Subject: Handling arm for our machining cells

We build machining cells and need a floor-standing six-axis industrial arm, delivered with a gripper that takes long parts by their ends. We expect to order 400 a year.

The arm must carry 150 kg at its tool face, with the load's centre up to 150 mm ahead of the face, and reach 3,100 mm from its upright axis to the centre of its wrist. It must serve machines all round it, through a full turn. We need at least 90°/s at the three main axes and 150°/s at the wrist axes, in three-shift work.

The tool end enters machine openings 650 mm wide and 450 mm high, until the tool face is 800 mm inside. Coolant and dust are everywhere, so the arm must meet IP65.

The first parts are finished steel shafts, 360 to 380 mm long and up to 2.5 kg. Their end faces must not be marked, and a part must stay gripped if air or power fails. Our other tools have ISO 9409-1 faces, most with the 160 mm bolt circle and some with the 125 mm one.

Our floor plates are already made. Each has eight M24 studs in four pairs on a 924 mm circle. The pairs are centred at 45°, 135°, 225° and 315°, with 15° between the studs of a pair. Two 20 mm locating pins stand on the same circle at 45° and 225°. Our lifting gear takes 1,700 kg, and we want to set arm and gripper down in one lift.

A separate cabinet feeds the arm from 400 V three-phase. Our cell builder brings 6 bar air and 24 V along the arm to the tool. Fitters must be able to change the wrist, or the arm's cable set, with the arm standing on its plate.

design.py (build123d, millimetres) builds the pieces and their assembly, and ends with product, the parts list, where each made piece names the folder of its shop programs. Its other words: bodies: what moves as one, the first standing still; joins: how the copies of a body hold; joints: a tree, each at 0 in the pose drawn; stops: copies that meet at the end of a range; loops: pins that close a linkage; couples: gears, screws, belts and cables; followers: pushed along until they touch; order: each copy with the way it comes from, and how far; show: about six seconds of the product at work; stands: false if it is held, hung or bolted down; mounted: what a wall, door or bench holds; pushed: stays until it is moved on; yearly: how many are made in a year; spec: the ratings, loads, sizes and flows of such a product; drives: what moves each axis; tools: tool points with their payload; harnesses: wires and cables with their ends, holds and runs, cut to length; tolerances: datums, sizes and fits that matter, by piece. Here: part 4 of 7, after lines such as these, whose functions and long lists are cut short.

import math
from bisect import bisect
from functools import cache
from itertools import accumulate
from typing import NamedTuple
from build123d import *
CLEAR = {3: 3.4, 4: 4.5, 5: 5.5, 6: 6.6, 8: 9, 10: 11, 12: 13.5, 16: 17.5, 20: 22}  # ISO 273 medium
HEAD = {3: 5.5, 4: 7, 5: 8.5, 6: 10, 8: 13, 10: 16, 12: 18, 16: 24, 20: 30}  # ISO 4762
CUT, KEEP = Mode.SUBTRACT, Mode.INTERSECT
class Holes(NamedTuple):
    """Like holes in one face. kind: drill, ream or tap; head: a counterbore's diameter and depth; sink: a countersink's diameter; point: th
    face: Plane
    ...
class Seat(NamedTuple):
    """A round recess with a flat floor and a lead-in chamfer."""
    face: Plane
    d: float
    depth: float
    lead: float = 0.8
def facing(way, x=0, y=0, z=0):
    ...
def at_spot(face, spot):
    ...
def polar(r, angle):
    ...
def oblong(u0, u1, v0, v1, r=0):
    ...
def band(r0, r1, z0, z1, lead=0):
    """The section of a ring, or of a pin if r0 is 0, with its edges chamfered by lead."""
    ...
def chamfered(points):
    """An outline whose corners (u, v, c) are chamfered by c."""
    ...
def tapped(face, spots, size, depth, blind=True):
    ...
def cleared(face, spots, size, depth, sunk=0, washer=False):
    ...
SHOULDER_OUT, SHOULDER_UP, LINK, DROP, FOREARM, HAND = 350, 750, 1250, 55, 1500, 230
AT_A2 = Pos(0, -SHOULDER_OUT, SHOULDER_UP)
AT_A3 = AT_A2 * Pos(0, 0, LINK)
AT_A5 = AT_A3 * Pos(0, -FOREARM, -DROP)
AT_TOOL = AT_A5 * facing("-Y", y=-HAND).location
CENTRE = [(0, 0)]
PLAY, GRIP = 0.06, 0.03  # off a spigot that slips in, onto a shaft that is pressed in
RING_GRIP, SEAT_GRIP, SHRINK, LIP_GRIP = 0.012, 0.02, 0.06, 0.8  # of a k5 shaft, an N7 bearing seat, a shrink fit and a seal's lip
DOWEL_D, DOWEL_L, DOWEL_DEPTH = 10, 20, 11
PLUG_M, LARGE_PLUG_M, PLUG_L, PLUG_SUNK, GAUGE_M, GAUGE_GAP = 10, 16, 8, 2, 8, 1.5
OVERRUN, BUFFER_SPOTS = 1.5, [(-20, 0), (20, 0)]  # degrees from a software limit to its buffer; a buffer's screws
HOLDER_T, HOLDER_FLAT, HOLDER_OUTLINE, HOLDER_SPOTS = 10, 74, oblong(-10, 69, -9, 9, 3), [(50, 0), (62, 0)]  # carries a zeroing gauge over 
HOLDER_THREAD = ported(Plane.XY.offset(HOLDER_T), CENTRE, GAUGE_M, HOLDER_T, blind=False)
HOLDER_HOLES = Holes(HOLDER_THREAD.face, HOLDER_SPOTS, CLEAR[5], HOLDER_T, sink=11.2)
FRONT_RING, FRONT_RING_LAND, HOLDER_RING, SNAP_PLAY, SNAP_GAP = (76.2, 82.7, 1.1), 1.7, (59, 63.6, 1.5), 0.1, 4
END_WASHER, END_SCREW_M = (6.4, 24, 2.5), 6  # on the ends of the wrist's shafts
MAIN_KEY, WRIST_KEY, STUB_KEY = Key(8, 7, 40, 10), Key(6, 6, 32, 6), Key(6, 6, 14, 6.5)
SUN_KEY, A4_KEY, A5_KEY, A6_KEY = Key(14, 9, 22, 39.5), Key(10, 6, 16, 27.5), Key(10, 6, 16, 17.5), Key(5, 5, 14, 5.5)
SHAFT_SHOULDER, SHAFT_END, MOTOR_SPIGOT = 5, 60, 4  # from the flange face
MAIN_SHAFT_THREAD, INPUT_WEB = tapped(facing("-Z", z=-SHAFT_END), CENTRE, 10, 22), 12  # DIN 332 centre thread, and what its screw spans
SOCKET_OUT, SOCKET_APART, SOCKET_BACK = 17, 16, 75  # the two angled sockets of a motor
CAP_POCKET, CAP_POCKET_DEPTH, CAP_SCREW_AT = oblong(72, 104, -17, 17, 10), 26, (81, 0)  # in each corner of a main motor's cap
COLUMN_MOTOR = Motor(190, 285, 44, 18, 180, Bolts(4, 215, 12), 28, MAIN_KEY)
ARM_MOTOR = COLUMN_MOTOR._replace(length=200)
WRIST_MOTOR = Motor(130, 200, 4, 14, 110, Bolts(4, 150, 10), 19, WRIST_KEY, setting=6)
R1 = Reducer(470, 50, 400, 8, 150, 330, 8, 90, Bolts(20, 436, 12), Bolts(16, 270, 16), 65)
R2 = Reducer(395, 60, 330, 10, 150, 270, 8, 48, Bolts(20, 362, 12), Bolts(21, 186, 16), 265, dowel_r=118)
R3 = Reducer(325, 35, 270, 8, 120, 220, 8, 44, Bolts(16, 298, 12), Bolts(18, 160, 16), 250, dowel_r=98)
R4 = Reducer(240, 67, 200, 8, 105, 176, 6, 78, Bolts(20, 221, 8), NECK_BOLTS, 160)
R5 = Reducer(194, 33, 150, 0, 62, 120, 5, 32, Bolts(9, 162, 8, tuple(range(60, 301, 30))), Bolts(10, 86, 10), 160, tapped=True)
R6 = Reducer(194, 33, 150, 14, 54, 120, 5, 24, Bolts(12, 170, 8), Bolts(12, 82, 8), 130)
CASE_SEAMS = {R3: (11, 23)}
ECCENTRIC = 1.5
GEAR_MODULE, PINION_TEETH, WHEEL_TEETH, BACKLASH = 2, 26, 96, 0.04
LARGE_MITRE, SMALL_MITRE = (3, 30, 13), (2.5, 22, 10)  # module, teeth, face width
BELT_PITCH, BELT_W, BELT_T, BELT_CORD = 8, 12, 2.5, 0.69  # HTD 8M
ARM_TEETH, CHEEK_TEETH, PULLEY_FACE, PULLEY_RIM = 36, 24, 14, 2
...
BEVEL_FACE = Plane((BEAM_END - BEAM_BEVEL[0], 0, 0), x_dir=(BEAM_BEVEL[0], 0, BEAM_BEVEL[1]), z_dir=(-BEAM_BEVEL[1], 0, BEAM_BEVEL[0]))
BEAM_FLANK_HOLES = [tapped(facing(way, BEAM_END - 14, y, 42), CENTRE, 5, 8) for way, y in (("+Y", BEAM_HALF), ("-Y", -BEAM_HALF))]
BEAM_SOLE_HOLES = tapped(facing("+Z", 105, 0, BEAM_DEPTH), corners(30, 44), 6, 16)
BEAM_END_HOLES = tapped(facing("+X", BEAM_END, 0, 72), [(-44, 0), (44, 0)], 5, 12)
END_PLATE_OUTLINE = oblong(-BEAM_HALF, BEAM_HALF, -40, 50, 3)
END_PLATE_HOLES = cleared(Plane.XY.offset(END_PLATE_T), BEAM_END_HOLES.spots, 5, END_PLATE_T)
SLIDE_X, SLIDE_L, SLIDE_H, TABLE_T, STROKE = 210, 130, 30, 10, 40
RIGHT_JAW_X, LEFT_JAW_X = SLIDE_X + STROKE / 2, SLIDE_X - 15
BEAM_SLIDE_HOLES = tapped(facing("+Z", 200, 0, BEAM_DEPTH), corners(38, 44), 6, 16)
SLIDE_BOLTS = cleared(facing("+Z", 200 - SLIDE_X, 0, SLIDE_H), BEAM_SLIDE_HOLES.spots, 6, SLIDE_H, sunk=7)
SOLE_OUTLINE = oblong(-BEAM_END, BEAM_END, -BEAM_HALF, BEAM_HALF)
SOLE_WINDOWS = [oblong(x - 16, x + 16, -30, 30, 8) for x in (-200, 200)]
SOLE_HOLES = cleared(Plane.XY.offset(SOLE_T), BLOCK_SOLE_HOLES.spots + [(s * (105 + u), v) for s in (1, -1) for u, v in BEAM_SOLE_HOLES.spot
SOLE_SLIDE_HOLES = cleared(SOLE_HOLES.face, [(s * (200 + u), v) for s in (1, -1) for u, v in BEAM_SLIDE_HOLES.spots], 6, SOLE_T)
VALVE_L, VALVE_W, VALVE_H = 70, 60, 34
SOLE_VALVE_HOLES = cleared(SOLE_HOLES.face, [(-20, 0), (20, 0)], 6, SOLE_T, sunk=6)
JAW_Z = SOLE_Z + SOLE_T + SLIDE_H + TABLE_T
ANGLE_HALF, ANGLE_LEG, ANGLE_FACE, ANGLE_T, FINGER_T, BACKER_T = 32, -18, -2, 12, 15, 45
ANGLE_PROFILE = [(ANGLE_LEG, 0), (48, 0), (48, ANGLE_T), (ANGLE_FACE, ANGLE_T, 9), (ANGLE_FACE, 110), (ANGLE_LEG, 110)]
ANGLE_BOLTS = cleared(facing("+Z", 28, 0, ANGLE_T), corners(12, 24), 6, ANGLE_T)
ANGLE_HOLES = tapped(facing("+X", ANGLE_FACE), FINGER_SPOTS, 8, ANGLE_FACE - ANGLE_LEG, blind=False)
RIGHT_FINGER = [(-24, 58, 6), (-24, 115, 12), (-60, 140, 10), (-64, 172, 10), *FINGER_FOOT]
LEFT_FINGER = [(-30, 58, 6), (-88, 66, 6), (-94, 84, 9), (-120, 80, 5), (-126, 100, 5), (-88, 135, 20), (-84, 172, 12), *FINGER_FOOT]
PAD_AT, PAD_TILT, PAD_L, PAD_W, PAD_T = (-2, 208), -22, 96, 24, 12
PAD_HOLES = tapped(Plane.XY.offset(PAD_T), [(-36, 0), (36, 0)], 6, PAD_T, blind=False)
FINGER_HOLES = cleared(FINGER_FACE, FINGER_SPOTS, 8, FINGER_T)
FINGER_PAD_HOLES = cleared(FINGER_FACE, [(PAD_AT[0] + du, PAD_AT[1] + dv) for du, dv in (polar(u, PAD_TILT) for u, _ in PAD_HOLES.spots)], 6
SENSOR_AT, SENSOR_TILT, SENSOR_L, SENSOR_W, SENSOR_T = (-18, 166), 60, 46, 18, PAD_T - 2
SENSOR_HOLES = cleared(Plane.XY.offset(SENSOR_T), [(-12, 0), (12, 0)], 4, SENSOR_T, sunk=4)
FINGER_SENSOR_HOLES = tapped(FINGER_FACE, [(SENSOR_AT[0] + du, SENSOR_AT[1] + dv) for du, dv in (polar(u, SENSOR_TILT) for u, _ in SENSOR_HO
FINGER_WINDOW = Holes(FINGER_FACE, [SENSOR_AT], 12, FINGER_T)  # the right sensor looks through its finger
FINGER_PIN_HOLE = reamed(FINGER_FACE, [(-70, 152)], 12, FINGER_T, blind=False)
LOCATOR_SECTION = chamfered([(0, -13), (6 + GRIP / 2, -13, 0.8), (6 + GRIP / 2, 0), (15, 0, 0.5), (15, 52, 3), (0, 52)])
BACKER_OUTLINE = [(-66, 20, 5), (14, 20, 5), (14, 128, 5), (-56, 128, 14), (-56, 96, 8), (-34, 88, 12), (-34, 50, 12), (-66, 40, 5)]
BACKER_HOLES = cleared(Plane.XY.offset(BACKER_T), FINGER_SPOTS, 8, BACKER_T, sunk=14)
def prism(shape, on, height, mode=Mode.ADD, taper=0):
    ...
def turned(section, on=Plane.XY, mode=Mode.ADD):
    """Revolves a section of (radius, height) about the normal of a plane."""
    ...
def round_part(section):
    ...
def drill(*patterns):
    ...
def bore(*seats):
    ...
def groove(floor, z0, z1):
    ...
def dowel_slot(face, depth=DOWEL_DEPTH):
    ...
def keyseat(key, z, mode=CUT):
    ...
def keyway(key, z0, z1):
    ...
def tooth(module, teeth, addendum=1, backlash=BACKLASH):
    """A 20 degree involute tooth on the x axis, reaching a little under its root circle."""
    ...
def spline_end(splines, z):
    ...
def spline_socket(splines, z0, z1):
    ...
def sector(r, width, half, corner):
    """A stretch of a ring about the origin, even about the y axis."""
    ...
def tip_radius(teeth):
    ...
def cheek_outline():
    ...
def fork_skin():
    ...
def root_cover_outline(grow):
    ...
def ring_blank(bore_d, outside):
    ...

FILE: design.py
def make_pressure_ring():
    with BuildPart() as ring:
        extrude(ring_blank(*PRESSURE_RING[:2]), amount=PRESSURE_RING[2])
        drill(PRESSURE_RING_HOLES)
    return ring.part

def root_cover_room():
    with BuildPart() as room:
        prism([(-90, -BELT_WAY_HALF), (BELT_WAY_HALF, -BELT_WAY_HALF, 35), (BELT_WAY_HALF, BELT_WAY_HALF, 35), (-90, BELT_WAY_HALF)], FORK_FLANGE_SEATS[0].face, BELT_WAY_OUT - STUB_OUT)
    return room.part


def root_cover_casting():
    with BuildPart() as cover:
        add(fork_skin())
        prism(root_cover_outline(0), FORK_FLANGE_SEATS[0].face, 60, KEEP)
        prism(ROOT_COVER_TRIM, FORK_FLANGE_SEATS[0].face, 60, KEEP)
        add(root_cover_room(), mode=CUT)
    return cover.part


def make_root_cover():
    with BuildPart() as cover:
        add(root_cover_casting())
        drill(ROOT_COVER_HOLES)
    return cover.part


def make_cheek_cover():
    with BuildPart() as cover:
        prism(cheek_outline(), Plane.XY, CHEEK_COVER_T)
        drill(CHEEK_COVER_HOLES)
    return cover.part


def make_round_cover():
    with BuildPart() as cover:
        turned(COVER_SECTION)
        groove(*COVER_GROOVE)
        drill(COVER_HOLES)
    return cover.part


def make_bearing_cartridge():
    with BuildPart() as cartridge:
        turned(CARTRIDGE_SECTION)
        groove(*CARTRIDGE_GROOVE)
        drill(CARTRIDGE_HOLES, CARTRIDGE_JACK_HOLES)
    return cartridge.part


def make_journal_sleeve():
    with BuildPart() as sleeve:
        turned(SLEEVE_SECTION)
        groove(*CARTRIDGE_GROOVE)
        drill(CARTRIDGE_HOLES, CARTRIDGE_JACK_HOLES)
    return sleeve.part


def make_cross_shaft():
    with BuildPart() as shaft:
        turned(STUB_SECTION)
        drill(STUB_END_HOLE)
        for z in STUB_KEYS:
            keyseat(STUB_KEY, z)
    return shaft.part


def make_input_stub():
    with BuildPart() as shaft:
        turned(INPUT_STUB_SECTION)
        spline_end(STUB_SPLINES, INPUT_STUB_FROM)
        drill(INPUT_STUB_HOLE)
        keyseat(STUB_KEY, INPUT_STUB_KEY)
    return shaft.part


@cache
def hand_casting():
    with BuildPart() as pockets:
        for k in range(NOSE_POCKETS):
            prism([(-24, -NOSE_L + 27, 5), (24, -NOSE_L + 27, 5), (24, -76, 22), (-24, -76, 22)], Plane.XY.rotated((0, 360 * k / NOSE_POCKETS, 0)).offset(NOSE_R - 14), 20)
    with BuildPart() as room:
        turned([(0, -20), (74, -20, 8), (74, A5_SEAT - HAND_WEB, 8), (0, A5_SEAT - HAND_WEB)], facing("+X"))
        prism(oblong(-120, -50, -80, 80), facing("+X", -30), 80, CUT)
        turned(band(0, HAND_MOUTH_R, HAND_BACK, A5_SEAT - HAND_WEB), facing("+X"))
    with BuildPart() as hand:
        turned([(0, 30), (84, 30), (NOSE_R, 105, 60), (NOSE_R, NOSE_L), (0, NOSE_L)], facing("-Y"))
        add(pockets.part, mode=CUT)
        turned(band(0, HAND_RELIEF, -120, HAND_BACK), facing("+X"), CUT)
        turned(band(0, HAND_RELIEF, HAND_FRONT, 120), facing("+X"), CUT)
        turned([(0, HAND_BACK), (92, HAND_BACK), (HAND_R, 12, 200), (HAND_R, HAND_FRONT, 5), (0, HAND_FRONT)], facing("+X"))
        turned([(0, -8), (FILLER_BOSS_R + 2, -8), (FILLER_BOSS_R, FILLER_BOSS_H, 2), (0, FILLER_BOSS_H)], HAND_OIL_PORTS[0].face)
        add(room.part, mode=CUT)
        turned([(0, 0), (HAND_WAY_R, 0), (HAND_WAY_R, A5_SEAT + R5.pilot), (R5.body_d / 2 + 3, A5_SEAT + R5.pilot), (R5.body_d / 2 + 3, HAND_FRONT), (0, HAND_FRONT)], facing("+X"), CUT)
        turned([(0, STUB_IN + B6004[2]), (34, STUB_IN + B6004[2]), (34, 100), (NOSE_BORE_R, 128), (NOSE_BORE_R, NOSE_L), (0, NOSE_L)], facing("-Y"), CUT)
    return hand.part


def make_swivel_housing():
    with BuildPart() as hand:
        add(hand_casting())
        bore(HAND_BEARING_SEAT, HAND_SEAL_SEAT, HAND_A5_SEAT, HAND_A6_SEAT, HAND_PINION_SEAT, HAND_PINION_WAY)
        prism(oblong(0, HOLDER_FLAT, -20, 20), A6_HOLDER.face, 5, CUT)
        dowel_slot(HAND_DOWEL)
        drill(HAND_A5_BOLTS, HAND_A6_HOLES, *HAND_OIL_PORTS, HAND_NOTCH, A6_HOLDER)
        drill(*HAND_OIL_WAYS)
        drill(*HAND_OIL_WELLS)
    return hand.part


def make_tool_flange():
    with BuildPart() as flange:
        turned(FLANGE_SECTION)
        drill(FLANGE_BOLTS, FLANGE_HOLES, FLANGE_INNER_HOLES, FLANGE_DOWEL, FLANGE_INNER_DOWEL, FLANGE_NOTCH)
    return flange.part


# ---------------------------------------------------------------- gripper


def make_tool_plate():
    with BuildPart() as plate:
        turned(TOOL_PLATE_SECTION)
        dowel_slot(TOOL_PLATE_DOWEL)
        drill(TOOL_PLATE_BOLTS, TOOL_PLATE_SIGHT, TOOL_PLATE_HOLES)
    return plate.part


def make_tool_spacer():
    with BuildPart() as spacer:
        turned(SPACER_SECTION)
        drill(*SPACER_HOLES, SPACER_PORTS, SPACER_RAIL_HOLES)
    return spacer.part


def make_hose_rail():
    with BuildPart() as rail:
        prism(oblong(0, RAIL_H, -RAIL_W / 2, RAIL_W / 2), Plane.XY, RAIL_L)
        prism(oblong(RAIL_WALL, RAIL_H, RAIL_WALL - RAIL_W / 2, RAIL_W / 2 - RAIL_WALL), Plane.XY, RAIL_L, CUT)
        drill(RAIL_HOLES)
    return rail.part


def make_spacer_foot():
    with BuildPart() as foot:
        prism(BLOCK_OUTLINE, Plane.XY, FOOT_T)
        bore(FOOT_WAY)
        drill(FOOT_HOLES, FOOT_BOLTS, FOOT_EDGE_HOLES)
    return foot.part


def make_centre_block():
    with BuildPart() as block:
        prism(BLOCK_OUTLINE, Plane.XY, BEAM_DEPTH)
        prism(oblong(-BLOCK_HALF, BLOCK_HALF, -BLOCK_ROOM_HALF, BLOCK_ROOM_HALF), BLOCK_SOLE_HOLES.face, -BLOCK_ROOM_DEPTH, CUT)
        bore(BLOCK_WAY)
        drill(BLOCK_FOOT_HOLES, BLOCK_SOLE_HOLES, BLOCK_ROW_HOLES)
    return block.part


def make_beam_half():
    with BuildPart() as beam:
        prism(BEAM_PROFILE, facing("-Y", y=BEAM_HALF), 2 * BEAM_HALF)
        prism(BEAM_ROOM, Plane.XY.offset(BEAM_DEPTH), -BEAM_ROOM_DEPTH, CUT)
        for y in BEAM_GROOVES:
            for face in (Plane.XY, BEVEL_FACE):
                prism(oblong(0, BEAM_END, y - BEAM_GROOVE[0] / 2, y + BEAM_GROOVE[0] / 2), face, BEAM_GROOVE[1], CUT)
        drill(BEAM_SOLE_HOLES, BEAM_SLIDE_HOLES, BEAM_END_HOLES, *BEAM_FLANK_HOLES)
    return beam.part


def make_end_plate():
    with BuildPart() as plate:
        prism(END_PLATE_OUTLINE, Plane.XY, END_PLATE_T)
        drill(END_PLATE_HOLES)
    return plate.part


def make_sole_plate():
    with BuildPart() as sole:
        prism(SOLE_OUTLINE, Plane.XY, SOLE_T)
        for window in SOLE_WINDOWS:
            prism(window, Plane.XY, SOLE_T, CUT)
        drill(SOLE_HOLES, SOLE_SLIDE_HOLES, SOLE_VALVE_HOLES)
    return sole.part


def make_finger_bracket():
    with BuildPart() as bracket:
        prism(ANGLE_PROFILE, facing("-Y", y=ANGLE_HALF), 2 * ANGLE_HALF)
        drill(ANGLE_BOLTS, ANGLE_HOLES)
    return bracket.part


def make_right_finger():
    with BuildPart() as finger:
        prism(RIGHT_FINGER, Plane.XY, FINGER_T)
        drill(FINGER_HOLES, FINGER_PAD_HOLES, FINGER_SENSOR_HOLES, FINGER_WINDOW)
    return finger.part


def make_left_finger():
    with BuildPart() as finger:
        prism(LEFT_FINGER, Plane.XY, FINGER_T)
        drill(FINGER_HOLES, FINGER_PAD_HOLES, FINGER_SENSOR_HOLES, FINGER_PIN_HOLE)
    return finger.part


def make_finger_backer():
    with BuildPart() as backer:
        prism(BACKER_OUTLINE, Plane.XY, BACKER_T)
        drill(BACKER_HOLES)
    return backer.part


def make_finger_pad():
    with BuildPart() as pad:
        prism(oblong(-PAD_L / 2, PAD_L / 2, -PAD_W / 2, PAD_W / 2, 4), Plane.XY, PAD_T)
        drill(PAD_HOLES)
    return pad.part


def make_locating_pin():
    return round_part(LOCATOR_SECTION)


# ---------------------------------------------------------------- bought reducers: without their teeth, lobes and ring pins


def case_holes(r):
    if r.tapped:
        return tapped(facing("-Z"), r.case.spots, r.case.size, r.flange_t, blind=False)
    return cleared(facing("+Z", z=r.flange_t), r.case.spots, r.case.size, r.flange_t)


def case_threads(r):
    return case_holes(r)._replace(spots=[*r.case.spots, TENSIONER_AT])


def carrier_holes(r):
    return tapped(facing("+Z", z=r.length), r.out.spots, r.out.size, round(2.4 * r.out.size), blind=False)


def crank_spots(r, start=0):
    """The carrier's posts stand between its cranks, one of them behind the dowel."""
    return [polar(r.cranks, start + a) for a in (60, 180, 300)]


def crank_radius(r):
    return round(0.2 * (r.race - r.sun_d / 2))


def input_collar(r, play=0):
    """The ring that locates the input gear in the carrier."""
    return band(r.sun_d / 2 - 1, r.sun_d / 2 + 3 + play, r.level(0.68) - play, r.level(0.73) + play)


def make_reducer_case(r):
    body_r = (r.body_d - PLAY) / 2
    spigot = [(body_r, -r.spigot, 0.8), (body_r, 0)] if r.spigot else []
    with BuildPart() as case:
        turned(chamfered([(r.bore, -r.spigot), *spigot, (r.flange_d / 2, 0, 1), (r.flange_d / 2, r.flange_t, 1), (body_r, r.flange_t), (body_r, r.level(1), 0.8), (r.bore, r.level(1))]))
        if r.tapped:
            drill(case_threads(r), Holes(facing("-Z"), A5_CASE_DOWELS, DOWEL_D, DOWEL_DEPTH))
        else:
            drill(case_holes(r))
        for z in CASE_SEAMS.get(r, ()):
            groove(r.flange_d / 2 - 1, z, z + 1.5)
        if r in CASE_NOTCHES:
            drill(CASE_NOTCHES[r])
    return case.part


def make_reducer_carrier(r):
    hole, out_r = r.sun_d / 2 + 0.03, (r.out_d - PLAY) / 2
    front = [(hole, r.length)] if r in (R1, R4) else [(0, r.length), (0, r.level(0.9)), (hole, r.level(0.9))]
    with BuildPart() as carrier:
        turned(band(hole, r.race, r.level(0.12), r.level(0.28)))
        turned(chamfered([(hole, r.level(0.6)), (r.race, r.level(0.6)), (r.race, r.level(0.77)), (out_r, r.level(0.77)), (out_r, r.length, 0.8), *front]))
        for spot in crank_spots(r, 60):
            turned(band(0, crank_radius(r), r.level(0.28), r.level(0.6)), at_spot(Plane.XY, spot))
        turned(input_collar(r, 0.05), mode=CUT)
        drill(Holes(facing("-Z", z=r.level(0.12)), crank_spots(r), 2 * crank_radius(r), r.level(0.66) - r.level(0.12)))
        drill(carrier_holes(r), Holes(carrier_holes(r).face, r.dowel, DOWEL_D, DOWEL_DEPTH))
    return carrier.part


def make_reducer_crank(r):
    pin = crank_radius(r)
    with BuildPart() as crank:
        turned(band(0, r.cranks - r.sun_d / 2 - 0.3, r.level(0.02), r.level(0.11)))
        turned(band(0, pin, r.level(0.02), r.level(0.66)))
        for shift, low in ((ECCENTRIC, 0.295), (-ECCENTRIC, 0.445)):
            turned(band(0, pin + 2, 0, r.level(0.14) - r.level(0)), facing("+Z", shift, 0, r.level(low)))
    return crank.part


def make_reducer_disc(r):
    with BuildPart() as disc:
        with BuildSketch():
            Circle(r.bore - ECCENTRIC - 0.3)
            Circle(r.sun_d / 2 + ECCENTRIC + 0.5, mode=CUT)
            with Locations(*crank_spots(r), *crank_spots(r, 60)):
                Circle(crank_radius(r) + 2, mode=CUT)
        extrude(amount=r.level(0.14) - r.level(0))
    return disc.part


def make_reducer_bearing(r):
    return round_part(band(r.race + 0.03, r.bore, 0, r.level(0.16) - r.level(0), 0.8))


def lip_section(inner, outer, back, mouth):
    """The section of a radial shaft seal, open toward the oil."""
    width, wall = mouth - back, math.copysign(1.5, mouth - back)
    return [(outer, back), (outer, mouth), (outer - 1.5, mouth), (outer - 1.5, back + wall), (inner + 3, back + wall), (inner + 2.5, back + 0.9 * width),
            (inner + 0.5, back + 0.9 * width), (inner - LIP_GRIP, back + 0.75 * width), (inner + 1, back + 0.3 * width), (inner + 1, back)]


def make_reducer_seal(r):
    return round_part(lip_section(r.out_d / 2, r.bore, r.level(0.98), r.level(0.88)))


def make_column_input():
    low = A1_FACE - WHEEL_Z
    with BuildPart() as sun:
        turned(band(35, R1.sun_d / 2, low - WHEEL_W, R1.level(0.75), 0.8))
        turned(band(35, 52, low, low + 6))
        turned(input_collar(R1))
        keyseat(SUN_KEY, low - WHEEL_W / 2, Mode.ADD)
    return sun.part


def make_motor_input(r, motor_face):
    start, floor, tip = SHAFT_SHOULDER - motor_face, SHAFT_END + 2 - motor_face, r.level(0.28)
    with BuildPart() as sun:
        turned(band(0, r.sun_d / 2, start, tip, 1.5))
        bore(Seat(facing("-Z", z=start), ARM_MOTOR.shaft_d + PLAY / 2, floor - start))
        keyway(MAIN_KEY, start, floor)
        drill(cleared(facing("+Z", z=tip), CENTRE, MAIN_SHAFT_THREAD.d, tip - floor, sunk=tip + motor_face - SHAFT_END - INPUT_WEB))
    return sun.part


def make_roll_input():
    with BuildPart() as sun:
        turned(band(QUILL_SEAL[0] / 2 + 0.5, R4.sun_d / 2, -R4.spigot, R4.level(0.8), 0.8))
        turned(input_collar(R4))
        bore(Seat(facing("-Z", z=-R4.spigot), ADAPTER_SEAL[0] - GRIP, R4.spigot + A4_INPUT_FLOOR))
        keyway(A4_KEY, -R4.spigot, A4_INPUT_FLOOR)
    return sun.part


def make_bend_input():
    mouth = INPUT_PILOT.face.origin.Z
    with BuildPart() as sun:
        turned(band(0, R5.sun_d / 2, mouth, R5.level(0.87), 0.8))
        turned(input_collar(R5))
        bore(INPUT_PILOT)
        spline_socket(STUB_SPLINES, mouth + INPUT_PILOT.depth, INPUT_THREAD.face.origin.Z)
        drill(INPUT_THREAD)
    return sun.part


def make_flange_input():
    end, shoulder, tip = A6_INPUT_THREAD.face.origin.Z, STUB_IN + B6004[2] - NOSE_L, R6.level(0.8)
    with BuildPart() as sun:
        turned(chamfered([(0, end), (STUB_R, end, 0.8), (STUB_R, shoulder), (R6.sun_d / 2, shoulder), (R6.sun_d / 2, tip), (0, tip)]))
        turned(input_collar(R6))
        keyseat(STUB_KEY, STUB_KEYS[0] - NOSE_L)
        drill(A6_INPUT_THREAD)
    return sun.part


# ---------------------------------------------------------------- bought servomotors


def motor_holes(m):
    return cleared(facing("+Z", z=m.flange_t), m.bolts.spots, m.bolts.size, m.flange_t)


def motor_radii(m):
    """Journal, bearing seat, air gap and stator back."""
    return m.shaft_d / 2 + 3.5, m.shaft_d / 2 + 17, round(0.25 * m.side), round(0.44 * m.side)


def socket_mouths(m):
    return [(u, -m.side / 2 - SOCKET_OUT, m.length - SOCKET_BACK) for u in (-SOCKET_APART, SOCKET_APART)]


def make_motor_housing(m):
    half, notch = m.side / 2, m.bolts.spots[0][0] - HEAD[m.bolts.size] / 2 - 3 - m.setting / 2
    journal, seat, _, back = motor_radii(m)
    quarter = [(half, notch - 4), (half - 6, notch), (notch, notch, 8), (notch, half - 6), (notch - 4, half)]
    body = [(*polar(math.hypot(*p[:2]), math.degrees(math.atan2(p[1], p[0])) + a), *p[2:]) for a in (0, 90, 180, 270) for p in quarter]
    with BuildPart() as housing:
        prism(chamfered(oblong(-half, half, -half, half, 0.07 * m.side)), Plane.XY, m.flange_t)
        prism(body, Plane.XY, m.length - m.cap)
        turned(band(0, (m.spigot_d - PLAY) / 2, -MOTOR_SPIGOT, 2, 0.8))
        if m is WRIST_MOTOR:
            turned(band(0, 53, m.length - 2 * m.cap, m.length, 1))
        else:
            prism(chamfered(oblong(-86, 86, -86, 86, 44)), Plane.XY.offset(m.length), -m.cap)
            for angle in PAD_ANGLES:
                floor = Plane.XY.rotated((0, 0, angle)).offset(m.length - CAP_POCKET_DEPTH)
                prism(CAP_POCKET, floor, CAP_POCKET_DEPTH, CUT)
                add(at_spot(floor, CAP_SCREW_AT) * make_screw("ISO4762", 6, 10))
        for (u, v, z), d in zip(socket_mouths(m), (23, 17)):  # M23 power, M17 resolver
            prism(oblong(u - 12, u + 12, v - 12, -half + 2, 5), Plane.XY.offset(z + 12), 19)
            turned(band(0, d / 2, z, z + 12), at_spot(Plane.XY, (u, v)))
        turned([(0, -MOTOR_SPIGOT), (journal + 0.5, -MOTOR_SPIGOT), (journal + 0.5, 2), (seat, 2), (seat, 18), (back, 18), (back, m.length - 84), (seat, m.length - 84),
                (seat, m.length - 68), (back - 8, m.length - 68), (back - 8, m.length - 33), (seat + 10, m.length - 30), (seat + 10, m.length - 8), (0, m.length - 8)], mode=CUT)
        drill(motor_holes(m))
        if m.setting:
            with BuildSketch():
                with Locations(*m.bolts.spots):
                    SlotCenterToCenter(m.setting, CLEAR[m.bolts.size])
            extrude(amount=m.flange_t, mode=CUT)
    return housing.part


def make_motor_stator(m):
    _, _, gap, back = motor_radii(m)
    low, high = 21, m.length - 87
    return round_part([(gap + 4, low, 4), (back - 4, low, 4), (back - 4, low + 12), (back, low + 12), (back, high - 12), (back - 4, high - 12),
                       (back - 4, high, 4), (gap + 4, high, 4), (gap + 4, high - 12), (gap, high - 12), (gap, low + 12), (gap + 4, low + 12)])


def make_motor_rotor(m):
    journal, _, gap, _ = motor_radii(m)
    with BuildPart() as rotor:
        turned(chamfered([(0, -SHAFT_END), (m.shaft_d / 2, -SHAFT_END, 1), (m.shaft_d / 2, -SHAFT_SHOULDER), (journal, -SHAFT_SHOULDER), (journal, 18.1), (journal + 3, 18.1),
                          (journal + 3, 33), (gap - 0.8, 33), (gap - 0.8, m.length - 99), (journal + 3, m.length - 99), (journal + 3, m.length - 84.1),
                          (journal, m.length - 84.1), (journal, m.length - 12), (0, m.length - 12)]))
        keyseat(m.key, -SHAFT_SHOULDER - MOTOR_KEY_AT - m.key.length / 2, Mode.ADD)
        if m is not WRIST_MOTOR:
            drill(MAIN_SHAFT_THREAD)
    return rotor.part


def make_motor_bearing(m):
    journal, seat, _, _ = motor_radii(m)
    return round_part(band(journal + 0.02, seat, 0, 16, 0.8))


def make_motor_brake(m):
    journal, _, _, back = motor_radii(m)
    low = m.length - 68
    return round_part([(journal + 0.5, low), (back - 12, low), (back - 12, low + 22), (back - 22, low + 22), (back - 22, low + 27), (back - 12, low + 27),
                       (back - 12, low + 33), (journal + 0.5, low + 33)])


def make_motor_resolver(m):
    journal, seat, _, _ = motor_radii(m)
    return round_part(band(journal + 0.5, seat, m.length - 30, m.length - 8, 1))


# ---------------------------------------------------------------- other bought parts


@cache
def make_screw(standard, size, length):
    shank = [(0, -length), (size / 2 - 0.5, -length), (size / 2, 0.5 - length)]
    top, head = {"ISO4762": (size, [(size / 2, 0), (HEAD[size] / 2, 0), (HEAD[size] / 2, 0.9 * size), (HEAD[size] / 2 - 0.1 * size, size)]),
                 "ISO10642": (0, [(size / 2, -0.62 * size), (1.12 * size, 0)]),
                 "ISO4026": (0, [(size / 2, 0)]), "DIN906": (0, [(size / 2, 0)]),
                 "ISO7380": (0.55 * size, [(size / 2, 0), (0.95 * size, 0), (0.86 * size, 0.22 * size), (0.55 * size, 0.55 * size)])}[standard]
    with BuildPart() as screw:
        turned([*shank, *head, (0, top)])
        prism(hexagon((0.5 if len(head) == 1 else 0.62) * size), Plane.XY.offset(top), -0.45 * size, CUT)
    return screw.part


def hexagon(flats):
    return [polar(flats / math.sqrt(3), 60 * k) for k in range(6)]


def make_nut(size):
    flats, height = NUTS[size]
    with BuildPart() as nut:
        prism(hexagon(flats), Plane.XY, height)
        turned(band(0, size / 2, 0, height), mode=CUT)
    return nut.part


def make_threaded_rod(size, length):
    return round_part(band(0, size / 2, -length, 0))


def make_snap_ring(bore_d, outside, width):
    with BuildPart() as ring:
        turned(band(bore_d / 2, outside / 2, 0, width))
        prism(oblong(0, outside, -SNAP_GAP / 2, SNAP_GAP / 2), Plane.XY, width, CUT)
    return ring.part


@cache
def make_ring(bore_d, outside, width, edge=0.4):
    return round_part(band(bore_d / 2, outside / 2, 0, width, edge))


@cache
def make_washer(bore_d, outside, width):
    return round_part(band(bore_d / 2, outside / 2, 0, width))


def make_shaft_seal(bore_d, outside, width, grip=0):
    return round_part(lip_section(bore_d / 2, (outside + grip) / 2, 0, width))


def race_d(bearing):
    return round(bearing[0] + 0.32 * (bearing[1] - bearing[0]))


def make_inner_ring(bearing):
    return make_ring(bearing[0], race_d(bearing), bearing[2])


def make_outer_ring(bearing):
    return make_ring(race_d(bearing) + PLAY, *bearing[1:])


def ball_row(bearing, play=0):
    """The balls, as one band: all that locates a ring that floats"""
    r, width = race_d(bearing) / 2, bearing[2]
    return round_part(band(r - 1, r + width / 5 + play, width / 3 - play, 2 * width / 3 + play))


def make_floating_ring(bearing):
    return make_outer_ring(bearing) - ball_row(bearing, PLAY / 2)


def make_grooved_ring(bearing):
    plain = make_floating_ring(bearing)
    with BuildPart() as ring:
        add(plain)
        groove(*FRONT_GROOVE)
    return ring.part


def make_locating_ring(bearing):
    return make_inner_ring(bearing) + ball_row(bearing)

def make_rod_gland():
    with BuildPart() as gland:
        turned(band(ROD_D / 2 + 0.04, HEAD_GLAND_SEAT.d / 2, 0, HEAD_GLAND_SEAT.depth, 0.4))
        groove(*GLAND_GROOVE)
    return gland.part


def make_o_ring(bore_d, cord):
    with BuildPart() as ring:
        Torus((bore_d + cord) / 2, cord / 2)
    return ring.part


@cache
def make_key(key):
    with BuildPart() as part:
        keyseat(key, 0, Mode.ADD)
    return part.part


@cache
def make_mitre(size, bore_d, back, key, phase=0):
    """A mitre gear with its apex at the origin; phase, in pitches, turns its teeth against its keyway."""
    module, teeth, face = size
    r, sunk = module * teeth / 2, 1.25 * module / math.sqrt(2)
    toe = 1 - face / (r * math.sqrt(2))
    heel = (Plane((0, 0, 2 * r), x_dir=(1, 0, -1), z_dir=(1, 0, 1)) * tooth(module, teeth * math.sqrt(2))).face()
    flank = Solid.make_loft([heel.outer_wire(), heel.outer_wire().transform_geometry(Matrix([[toe, 0, 0, 0], [0, toe, 0, 0], [0, 0, toe, 0]]))])
    bore_r, hub_r, front = bore_d / 2, r - 2 * sunk - 6, toe * (r + 2 * sunk)
    with BuildPart() as gear:
        turned([(bore_r, front), (toe * (r - 2 * sunk), front), (toe * (r - sunk), toe * (r + sunk)), (r - sunk, r + sunk), (r - 2 * sunk, r + 2 * sunk),
                (hub_r, r + 2 * sunk), (hub_r, back), (bore_r, back)], Plane.XY.rotated((0, 0, 360 * (phase + 0.5) / teeth)))
        add([Rot(0, 0, 360 * (k + phase) / teeth) * flank for k in range(teeth)])
        turned(band(0, 27, 0, MITRE_RECESS) if size == LARGE_MITRE else band(0, 15, 0, SMALL_MITRE_FRONT), mode=CUT)
        keyway(key, 0, back)
    return gear.part


def belt_line(wheels):
    """What a taut line round wheels (x, y, signed radius) encloses."""
    spans = []
    for (x0, y0, r0), (x1, y1, r1) in zip(wheels, [*wheels[1:], wheels[0]]):
        out = Vector(polar(1, math.degrees(math.atan2(y1 - y0, x1 - x0) - math.acos((r0 - r1) / math.hypot(x1 - x0, y1 - y0)))))
        spans.append((Vector(x0, y0) + out * r0, Vector(x1, y1) + out * r1))
    with BuildSketch() as sketch:
        with BuildLine():
            for (start, finish), (onward, _) in zip(spans, [*spans[1:], spans[0]]):
                Line(start, finish)
                TangentArc(finish, onward, tangent=finish - start)
        make_face()
    return sketch.sketch


@cache
def make_belt(*wheels):
    """A belt laid anticlockwise over wheels (x, y, radius); a roller on its back has a negative radius."""
    outer, inner = (belt_line([(x, y, r + t - BELT_T * (r < 0)) for x, y, r in wheels]) for t in (BELT_T - 0.02, 0.02))
    with BuildPart() as belt:
        extrude(outer, amount=BELT_W, dir=(0, 0, 1))
        extrude(inner, amount=BELT_W, dir=(0, 0, 1), mode=CUT)
    return belt.part


ARM_WHEELS = [(x, 0, tip_radius(ARM_TEETH)) for x in (0, MOTOR_PITCH)]
CHEEK_WHEELS = [*((x, 0, tip_radius(CHEEK_TEETH)) for x in (0, APEX)), (TENSIONER_AT[0] - TENSIONER_THROW, TENSIONER_AT[1], -ROLLER[1] / 2)]
ROLLER_AXIS = facing("+Z", -TENSIONER_THROW, z=STUB_TO - (PULLEY_FACE + ROLLER[2]) / 2 - TENSIONER_X)


def make_tensioner_hub():
    with BuildPart() as hub:
        turned(band(0, TENSIONER_FOOT_D / 2, 0, 3))
        turned([(0, -1), (15, -1), (15, -0.05), ((ROLLER[0] - PLAY) / 2, -0.05), ((ROLLER[0] - PLAY) / 2, ROLLER[2] + 1), (0, ROLLER[2] + 1)], ROLLER_AXIS)
        prism(hexagon(27), ROLLER_AXIS.offset(ROLLER[2] + 0.05), TENSIONER_H - ROLLER_AXIS.origin.Z - ROLLER[2] - 0.05)
        drill(TENSIONER_HOLE)
    return hub.part


def buffer_holes(size):
    return cleared(Plane.XY.offset(size[2]), BUFFER_SPOTS, 6, size[2], sunk=size[2] - 6)


def make_buffer(size):
    length, width, height = size
    with BuildPart() as buffer:
        prism(oblong(-length / 2, length / 2, -width / 2, width / 2, 4), Plane.XY, height)
        drill(buffer_holes(size))
    return buffer.part


def make_drag_buffer():
    with BuildPart() as buffer:
        prism(sector(*DRAG_BUFFER), Plane.XY, DRAG_H)
    return buffer.part


@cache
def make_gauge(reach):
    """A capped cartridge whose sprung pin is pushed out of its stem by the probe."""
    with BuildPart() as gauge:
        add(make_stud_part(GAUGE_M, HOLDER_T - 1, 13, 18, 2, 14))
        turned(band(0, 3, GAUGE_GAP - reach, 0))
    return gauge.part


@cache
def make_clamp(c):
    with BuildPart() as clamp:
        prism(oblong(-c.width / 2, c.width / 2, -CLAMP_L / 2, CLAMP_L / 2, 5), Plane.XY, c.height)
        turned(band(0, c.bore / 2, -CLAMP_L, CLAMP_L), facing("+Y", z=c.height / 2), CUT)
        drill(c.holes)
    return clamp.part


@cache
def make_stud_part(size, stud, d, length, edge=1, flats=0):
    """A buffer, plug, sensor or vessel: a round body on a threaded stud, with a hexagon between them if it has flats."""
    with BuildPart() as part:
        turned([(0, -stud), (size / 2, -stud), (size / 2, 0), (0, 0)])
        if flats:
            prism(hexagon(flats), Plane.XY, 6)
        turned([(0, 6 * bool(flats)), (d / 2, 6 * bool(flats), edge * bool(flats)), (d / 2, length, edge), (0, length)])
    return part.part


def make_elbow_fitting():
    with BuildPart() as fitting:
        turned(band(0, PLUG_M / 2, -PLUG_L, 0))
        prism(oblong(-ELBOW_FITTING, ELBOW_FITTING / 2, -ELBOW_FITTING / 2, ELBOW_FITTING / 2, 2), Plane.XY, ELBOW_FITTING)
    return fitting.part


def make_accumulator():
    with BuildPart() as vessel:
        add(make_stud_part(HEAD_PORTS.d, 12, VESSEL_D, VESSEL_L, 8, 27))
        turned(band(0, GAS_CAP_D / 2, VESSEL_L - 2, VESSEL_L + GAS_CAP_L, 2))
    return vessel.part


SOCKET_FLANGE_HOLES = cleared(Plane.XY.offset(4), MOTOR_SOCKET_SPOTS, 4, 4)


def make_motor_socket():
    with BuildPart() as socket:
        prism(oblong(-22, 22, -57, 57, 4), Plane.XY, 4)
        prism(oblong(-17, 17, -41, 41), Plane.XY, -18)
        prism(chamfered([(-46, 4), (46, 4), (46, 96, 8), (-46, 96, 8)]), facing("+X", -21), 42)
        turned(band(0, 14, 40, 88, 2), facing("+Y", z=76))  # cable entry
        turned(band(0, 9, -26, 26, 2), facing("+X", y=-48, z=30))  # latch roller
        drill(SOCKET_FLANGE_HOLES._replace(face=Plane.XY.offset(45), depth=45, head=(8.5, 41)))
    return socket.part


def make_data_socket():
    with BuildPart() as socket:
        turned([(0, -14), (DATA_SOCKET_D / 2, -14), (DATA_SOCKET_D / 2, 0), (19, 0), (19, 8), (13, 8), (13, 20), (15, 20), (15, 46, 3), (0, 46)])
        turned(band(0, 10, 0, 42, 2), facing("+Y", z=33))  # cable entry
    return socket.part


def make_socket_nut():
    with BuildPart() as nut:
        prism(hexagon(30), Plane.XY, -5)
        turned(band(0, DATA_SOCKET_D / 2, -5, 0), mode=CUT)
    return nut.part


SLIDE_BORES, SLIDE_PISTON = (-14, 14), 35
TABLE_THREADS = tapped(ANGLE_BOLTS.face.offset(SLIDE_H + TABLE_T - ANGLE_T), ANGLE_BOLTS.spots, 6, TABLE_T, blind=False)
VALVE_THREADS = tapped(Plane.XY, SOLE_VALVE_HOLES.spots, 6, 15, blind=False)


def make_slide_case():
    reach = SLIDE_PISTON + STROKE / 2
    with BuildPart() as case:
        prism(oblong(-SLIDE_L / 2, SLIDE_L / 2, -BEAM_HALF, BEAM_HALF, 4), Plane.XY, SLIDE_H)
        for v in SLIDE_BORES:
            turned(band(0, 12.5, -reach, reach), facing("+X", 0, v, SLIDE_H / 2), CUT)
            prism(oblong(-reach, reach, v - 5, v + 5), Plane.XY.offset(SLIDE_H), -SLIDE_H / 2, CUT)
        drill(SLIDE_BOLTS)
    return case.part


def make_slide_table():
    with BuildPart() as table:
        prism(oblong(ANGLE_LEG, 48, -ANGLE_HALF, ANGLE_HALF, 2), Plane.XY.offset(SLIDE_H + 0.1), TABLE_T - 0.1)
        for v in SLIDE_BORES:
            turned(band(0, 12.45, -SLIDE_PISTON, SLIDE_PISTON), facing("+X", 0, v, SLIDE_H / 2))
            prism(oblong(-30, 30, v - 4.95, v + 4.95), Plane.XY.offset(SLIDE_H + 1), -SLIDE_H / 2)
        drill(TABLE_THREADS)
    return table.part


def make_sensor():
    with BuildPart() as sensor:
        prism(oblong(-SENSOR_L / 2, SENSOR_L / 2, -SENSOR_W / 2, SENSOR_W / 2, 2), Plane.XY, SENSOR_T)
        drill(SENSOR_HOLES)
    return sensor.part


def make_valve():
    with BuildPart() as valve:
        prism(oblong(-VALVE_L / 2, VALVE_L / 2, -VALVE_W / 2, VALVE_W / 2, 3), Plane.XY, -VALVE_H)
        drill(VALVE_THREADS)
    return valve.part


# ---------------------------------------------------------------- places

HOME, FLIP = Location(), Rot(180, 0, 0)


def up(z):
    return Pos(0, 0, z)


def places(holes, *frames):
    """Where the heads of the screws in these holes bear."""
    return [frame * at_spot(holes.face, spot).location * up(-holes.head[1]) for frame in frames or [HOME] for spot in holes.spots]


def faces(frame, features):
    return [frame * feature.face.location for feature in features]


def floors(frame, seats):
    return [frame * seat.face.offset(-seat.depth).location for seat in seats]


def plugged(frame, *ports):
    return [place * up(-PLUG_SUNK) for port in ports for place in places(port, frame)]


def in_groove(frame, groove):
    return frame * up(sum(groove[1:]) / 2)


def clamp_place(frame, holes):
    return frame * holes.face.location * Rot(0, 0, 90 * (holes.spots[0][0] == 0))


AT_R1, AT_R2, AT_R3 = A1_CASE_SEAT.face.location, A2_CASE_SEAT.face.location, AT_A3 * A3_CASE_SEAT.face.location
AT_EXTENSION = AT_A3 * ARM_FRONT_SEAT.face.location
AT_ADAPTER = AT_EXTENSION * up(EXTENSION_L)
AT_R4 = AT_ADAPTER * up(ADAPTER_L)
AT_NECK, AT_NECK_RING = AT_R4 * up(R4.length), AT_R4 * up(R4.flange_t)
AT_R5, AT_R6 = AT_A5 * facing("-X", THICK_IN).location, AT_A5 * HAND_A6_SEAT.face.location
AT_M1, AT_M2, AT_M3 = A1_MOTOR_SEAT.face.location * Rot(0, 0, 90), A2_MOTOR_SEAT.face.location, AT_A3 * A3_MOTOR_SEAT.face.location
AT_WRIST_ROTORS = [AT_A3 * seat.face.location for seat in WRIST_MOTOR_SEATS]
AT_WRIST_MOTORS = [place * Rot(0, 0, -90) for place in AT_WRIST_ROTORS]
AT_ROTOR_1 = A1_MOTOR_SEAT.face.location * Rot(0, 0, MESH_ANGLE + 180 / PINION_TEETH)
AT_TUBE_4, AT_TUBE_5, AT_SHAFT_6, AT_COUPLING = (AT_A3 * facing("-Y", y=y, z=-DROP).location for y in (A4_TUBE_Y, A5_TUBE_Y, A6_SHAFT_Y, COUPLING_Y))
AT_MIDDLE_STEADIES, AT_INNER_STEADIES = [AT_TUBE_5 * up(z) for z in MIDDLE_STEADIES], [*(AT_SHAFT_6 * up(z) for z in INNER_STEADIES), AT_R4 * up(GEAR_STEADY)]
AT_PINION = AT_ROTOR_1 * up(-SHAFT_SHOULDER - PINION_L)
AT_PULLEYS = [place * up(y - ARM_REAR) for place, y in zip(AT_WRIST_ROTORS, (A4_BELT_Y, A5_BELT_Y, A5_BELT_Y))]  # A4 motor, A5 motor, A5 tube
AT_APEX = AT_A5 * facing("+Y", y=APEX).location
AT_STUBS = [AT_A5 * facing(way, y=y).location for way, y in (("+X", APEX), ("-X", APEX), ("-X", 0))]  # A5, A6 at the root, A6 on the bend axis
A6_MESH = Rot(0, 0, 180 / SMALL_MITRE[1])
AT_PINION_6 = AT_R6 * up(-NOSE_L) * A6_MESH
AT_INPUT_STUB = AT_A5 * facing("+X").location
AT_CHEEK_FLANGES = [stub * up(STUB_TO) for stub in AT_STUBS]
AT_TENSIONERS, AT_CROTCH = floors(AT_A5, TENSIONER_SEATS), AT_A5 * CROTCH_SEAT.face.location
AT_ROLLERS = [place * ROLLER_AXIS.location for place in AT_TENSIONERS]
AT_END_WASHERS = [AT_CROTCH * up(-CAP_SPIGOT), AT_PINION_6 * up(SMALL_MITRE_FRONT) * FLIP, AT_INPUT_STUB * up(INPUT_PULLEY_X + INPUT_PULLEY[3])]
AT_PRESSURE_RING = AT_A5 * HAND_A5_BOLTS.face.location
AT_SHAFT_BEARINGS, AT_PULLEY_BEARINGS = [place * up(STUB_IN) for place in (*AT_STUBS, AT_PINION_6)], [stub * up(STUB_OUT - B6004[2]) for stub in AT_STUBS]
AT_STUB_KEYS = [*(stub * up(z) for stub in AT_STUBS for z in STUB_KEYS), AT_PINION_6 * up(STUB_KEYS[0]), AT_INPUT_STUB * up(INPUT_STUB_KEY)]
AT_CHEEK_COVER, AT_ROUND_COVER = AT_A5 * FORK_CHEEK_HOLES.face.location, AT_A5 * FORK_COVER_SEAT.face.location
AT_HEAD, AT_CAP, AT_ROD = AT_BALANCER * up(HEAD_Z), AT_BALANCER * up(CAP_Z), AT_BALANCER * up(EYE_OUT - EYE_NECK - ROD_L)
AT_EYE, AT_PIN = AT_BALANCER * facing("+X", z=EYE_OUT).location, AT_A2 * EAR_BORE.face.location
AT_BOARD = BOX_BOARD_HOLES.face.location
AT_MOTOR_SOCKET, AT_DATA_SOCKET = AT_LID * Pos(*MOTOR_SOCKET_AT, LID_T), AT_LID * Pos(*DATA_SOCKET_AT, LID_T)
AT_TRACK, AT_GUIDE, AT_TRAY = TRACK.offset(-DRAG_H).location, up(GUIDE_LOW) * Rot(0, 0, -90), BASE_TRAY_HOLES.face.location
AT_TRUNK_CLAMPS = [clamp_place(HOME, BASE_CLAMP), clamp_place(AT_GUIDE, COIL_ARM_CLAMP)]
AT_SHOULDER_BUFFERS, AT_ELBOW_BUFFERS = faces(AT_A2, LINK_BUFFER_HOLES), faces(AT_A3, LUG_BUFFER_HOLES)
AT_HOLDERS = [AT_A2 * A3_HOLDER.face.location, AT_NECK_RING * A4_HOLDER.face.location, AT_A5 * A6_HOLDER.face.location]
AT_GAUGES = places(HOLDER_THREAD, *AT_HOLDERS)
AT_GLAND = AT_HEAD * HEAD_ROD_WAY.face.location
AT_CLAMPS = [clamp_place(*pair) for pair in ((HOME, DECK_CLAMP), (AT_A2, LINK_LOW_CLAMP), (AT_A2, LINK_TOP_CLAMP), (AT_A3, LUG_CLAMP), (AT_A3, ARM_CLAMP))]
AT_SPACER, AT_FOOT, AT_BEAM, AT_SOLE = (AT_TOOL * up(z) for z in (TOOL_PLATE_T, TOOL_PLATE_T + SPACER_L, BEAM_Z, SOLE_Z))
AT_TOOL_PORTS = places(SPACER_PORTS, AT_SPACER)
AT_RAIL = AT_SPACER * Pos(SPACER_R, 0, RAIL_FROM)
SIDES = [HOME, Rot(0, 0, 180)]  # right, left
AT_END_PLATES = [AT_BEAM * side * BEAM_END_HOLES.face.location for side in SIDES]
AT_SLIDES = [AT_SOLE * side * Pos(SLIDE_X, 0, SOLE_T) for side in SIDES]
AT_JAWS = [AT_TOOL * side * Pos(x, 0, JAW_Z) for side, x in zip(SIDES, (RIGHT_JAW_X, LEFT_JAW_X))]
AT_BACKERS = [jaw * facing("+X", ANGLE_FACE + FINGER_T).location for jaw in AT_JAWS]
AT_FINGERS = [AT_TOOL * facing("+X", x, 0, JAW_Z).location for x in (RIGHT_JAW_X + ANGLE_FACE, -LEFT_JAW_X - ANGLE_FACE - FINGER_T)]
AT_PADS = [finger * Pos(*PAD_AT, FINGER_T / 2) * Rot(0, 0, PAD_TILT) * turn * up(-FINGER_T / 2 - PAD_T) for finger, turn in zip(AT_FINGERS, (HOME, FLIP))]
AT_SENSORS = [finger * Pos(*SENSOR_AT, FINGER_T) * Rot(0, 0, SENSOR_TILT) for finger in AT_FINGERS]
AT_DOWELS = [place * up(-DOWEL_L / 2) for place in (
    BASE_DOWEL.location, *places(CRADLE_DOWELS), AT_A2 * LINK_A2_DOWEL.location, AT_A2 * LINK_A3_DOWEL.location, AT_NECK * NECK_DOWEL.location, *places(FORK_DOWEL, AT_A5),
    AT_R5 * Pos(*A5_CASE_DOWELS[0]), AT_A5 * HAND_DOWEL.location, *places(FLANGE_DOWEL, AT_TOOL))]


class Screws(NamedTuple):
    """Like screws, tightened to torque with thread locker, of class 10.9 in the axes' joints; body: that of all of them, or of each."""
    body: str | list
    size: int
    length: int
    places: list
    standard: str = "ISO4762"
    washer: bool = False


SET_HUBS = zip(AT_PULLEYS, (A4_MOTOR_SET_HOLE, A5_MOTOR_SET_HOLE))
AT_SET_SCREWS = [frame * hole.face.offset(SET_SCREW_L + 1 - hole.depth).location for frame, hole in SET_HUBS]
CHEEK_SHAFTS = ["A5 root shaft", "A6 root shaft", "A6 cross shaft"]
SCREWS = {
    "A1 output screw": Screws("base", 16, 55, places(BASE_BOLTS)),
    "Box screw": Screws("base", 8, 20, places(BOX_BOLTS)),
    "Lid screw": Screws("base", 5, 12, places(LID_HOLES, AT_LID), "ISO7380"),
    "Socket screw": Screws("base", 4, 8, places(SOCKET_FLANGE_HOLES, AT_MOTOR_SOCKET)),
    "Board screw": Screws("base", 3, 8, [place * up(BOARD_T) for place in places(BOX_BOARD_HOLES)]),
    "Earth screw": Screws(["base", "link"], 6, 10, places(BOX_EARTH) + places(LINK_EARTH, AT_A2)),
    "Trunk clamp screw": Screws(["base", "base", "column", "column"], 6, 55, places(TRUNK_CLAMP.holes, *AT_TRUNK_CLAMPS)),
    "Keeper screw": Screws("base", KEEPER_M, 30, places(KEEPER_HOLES, TRACK.location)),
    "Tray screw": Screws("base", 6, 10, places(TRAY_HOLES, AT_TRAY)),
    "Coil arm screw": Screws("column", 6, 16, [AT_GUIDE * COIL_ARM_THREAD.face.offset(-0.5).location], "ISO4026"),
    "Column oil plug": Screws("column", PLUG_M, PLUG_L, plugged(HOME, A1_OIL_HOLE, A2_OIL_HOLES, A2_OIL_DRAIN), "DIN906"),
    "Arm oil plug": Screws("arm", PLUG_M, PLUG_L, plugged(AT_A3, *A3_OIL_PORTS) + plugged(AT_ADAPTER, *A4_OIL_PORTS), "DIN906"),
    "Fork oil plug": Screws("fork", PLUG_M, PLUG_L, plugged(AT_A5, A5_OIL_PORTS, ROOT_OIL_PORTS), "DIN906"),
    "Hand filler plug": Screws("hand", LARGE_PLUG_M, 10, plugged(AT_A5, HAND_OIL_PORTS[0]), "DIN906"),
    "Hand drain plug": Screws("hand", PLUG_M, PLUG_L, plugged(AT_A5, HAND_OIL_PORTS[1]), "DIN906"),
    "Holder screw": Screws(["link", "link", "arm", "arm", "hand", "hand"], 5, 20, places(HOLDER_HOLES, *AT_HOLDERS), "ISO10642"),
    "A1 case screw": Screws("column", 12, 70, places(case_holes(R1), AT_R1)),
    "Cover plate screw": Screws("column", 6, 12, places(PLATE_HOLES, TABLE_HOLES.face.location)),
    "A1 motor screw": Screws("column", 12, 35, places(motor_holes(COLUMN_MOTOR), AT_M1)),
    "A2 motor screw": Screws("column", 12, 35, places(motor_holes(COLUMN_MOTOR), AT_M2)),
    "A2 case screw": Screws("column", 12, 80, places(case_holes(R2), AT_R2)),
    "Bracket screw": Screws("column", 16, 100, places(CRADLE_BOLTS)),
    "Deck clamp screw": Screws("column", 6, 70, places(CONDUIT_CLAMP.holes, AT_CLAMPS[0])),
    "A2 output screw": Screws("link", 16, 55, places(LINK_A2_BOLTS, AT_A2)),
    "A3 output screw": Screws("link", 16, 50, places(LINK_A3_BOLTS, AT_A2)),
    "Crank pin screw": Screws("link", 6, 20, places(PIN_HOLES, AT_PIN)),
    "Link clamp screw": Screws("link", 6, 70, places(CONDUIT_CLAMP.holes, *AT_CLAMPS[1:3])),
    "Shoulder buffer screw": Screws("link", 6, 16, places(buffer_holes(SHOULDER_BUFFER), *AT_SHOULDER_BUFFERS)),
    "Cap screw": Screws("balancer", 5, 10, [place for holes in CAP_HOLES for place in places(holes, AT_CAP)], "ISO7380"),
    "Piston screw": Screws("balancer rod", 20, 70, [AT_ROD * up(-PISTON_L) * FLIP]),
    "A3 case screw": Screws("arm", 12, 55, places(case_holes(R3), AT_R3)),
    "A3 motor screw": Screws("arm", 12, 35, places(motor_holes(ARM_MOTOR), AT_M3)),
    "Wrist motor screw": Screws("arm", 10, 35, places(motor_holes(WRIST_MOTOR), *AT_WRIST_MOTORS), washer=True),
    "Extension screw": Screws("arm", 12, 45, [place * up(-EXTENSION_DRIVER_WAYS.depth) for place in places(EXTENSION_DRIVER_WAYS, AT_EXTENSION)], washer=True),
    "Adapter screw": Screws("arm", 8, 160, places(SEAL_RING_BOLTS._replace(spots=TIP_SPOTS), AT_NECK_RING), washer=True),
    "A4 case screw": Screws("arm", 8, 100, places(SEAL_RING_BOLTS._replace(spots=UNIT_BOLTS.spots), AT_NECK_RING), washer=True),
    "Lug clamp screw": Screws("arm", 6, 70, places(CONDUIT_CLAMP.holes, AT_CLAMPS[3])),
    "Arm clamp screw": Screws("arm", 6, 55, places(BRANCH_CLAMP.holes, AT_CLAMPS[4])),
    "Elbow buffer screw": Screws("arm", 6, 16, places(buffer_holes(ELBOW_BUFFER), *AT_ELBOW_BUFFERS)),
    "A4 output screw": Screws("fork", 10, 150, [place * up(-FORK_NECK_HEADS.depth) for place in places(FORK_NECK_HEADS, AT_A5)], washer=True),
    "A5 case screw": Screws("fork", 8, 50, places(FORK_A5_BOLTS, AT_A5), washer=True),
    "Tensioner screw": Screws("fork", 8, 25, places(TENSIONER_HOLE, *AT_TENSIONERS)),

    "Crotch cover screw": Screws("fork", 4, 12, places(CROTCH_CAP_HOLES, AT_CROTCH), "ISO10642"),
    "Cartridge screw": Screws("fork", 5, 16, places(CARTRIDGE_HOLES, *AT_STUBS)),
    "Root cover screw": Screws("fork", 5, 20, places(ROOT_COVER_HOLES, AT_A5)),
    "Cheek cover screw": Screws("fork", 5, 16, places(CHEEK_COVER_HOLES, AT_CHEEK_COVER), "ISO10642"),
    "Round cover screw": Screws("fork", 4, 16, places(COVER_HOLES, AT_ROUND_COVER), "ISO10642"),
    "A5 output screw": Screws("hand", 10, 35, places(PRESSURE_RING_HOLES, AT_PRESSURE_RING)),
    "A6 case screw": Screws("hand", 8, 50, places(case_holes(R6), AT_R6)),
    "A6 output screw": Screws("flange", 8, 20, places(FLANGE_BOLTS, AT_TOOL)),
    "Hub set screw": Screws(["A4 rotor", "A5 rotor"], SET_SCREW_M, SET_SCREW_L, AT_SET_SCREWS, "ISO4026"),
    "Coupling set screw": Screws("A6 rotor", COUPLING_SET_HOLE.d, COUPLING_SET_L,
                                 [AT_COUPLING * COUPLING_SET_HOLE.face.offset(COUPLING_SET_L + 1 - COUPLING_SET_HOLE.depth).location], "ISO4026"),
    "Pinion screw": Screws("A1 rotor", 10, 45, [AT_PINION * FLIP * up(PINION_WASHER[2])]),
    "Shaft end screw": Screws(["A6 gear shaft", "A6 input"], END_SCREW_M, 12, [place * up(END_WASHER[2]) for place in AT_END_WASHERS[:2]], "ISO7380"),
    "Stub draw screw": Screws("A5 input", END_SCREW_M, 70, [AT_END_WASHERS[2] * up(END_WASHER[2])]),
    "Input gear screw": Screws(["A2 rotor", "A3 rotor"], 10, 30, [place * MAIN_SHAFT_THREAD.face.offset(INPUT_WEB).location for place in (AT_M2, AT_M3)]),
    "Cheek flange screw": Screws(CHEEK_SHAFTS, 4, 10, places(CHEEK_FLANGE_HOLE, *AT_CHEEK_FLANGES), "ISO10642"),
    "Tube flange screw": Screws("A5 tube", 3, 8, places(TUBE_FLANGE_HOLES, AT_PULLEYS[2] * FLIP), "ISO10642"),
    "Tool screw": Screws("flange", 10, 25, places(TOOL_PLATE_BOLTS, AT_TOOL)),
    "Tool plate screw": Screws("flange", 8, 20, places(TOOL_PLATE_HOLES, AT_TOOL)),
    "Foot screw": Screws("flange", 8, 20, places(FOOT_HOLES, AT_FOOT)),
    "Beam screw": Screws("flange", 8, 30, places(FOOT_BOLTS, AT_FOOT)),
    "Rail screw": Screws("flange", 5, 10, places(RAIL_HOLES, AT_RAIL)),
    "Sole screw": Screws("flange", 6, 16, places(SOLE_HOLES, AT_SOLE)),
    "Valve screw": Screws("flange", 6, 16, places(SOLE_VALVE_HOLES, AT_SOLE)),
    "Slide screw": Screws("flange", 6, 45, places(SLIDE_BOLTS, *AT_SLIDES)),
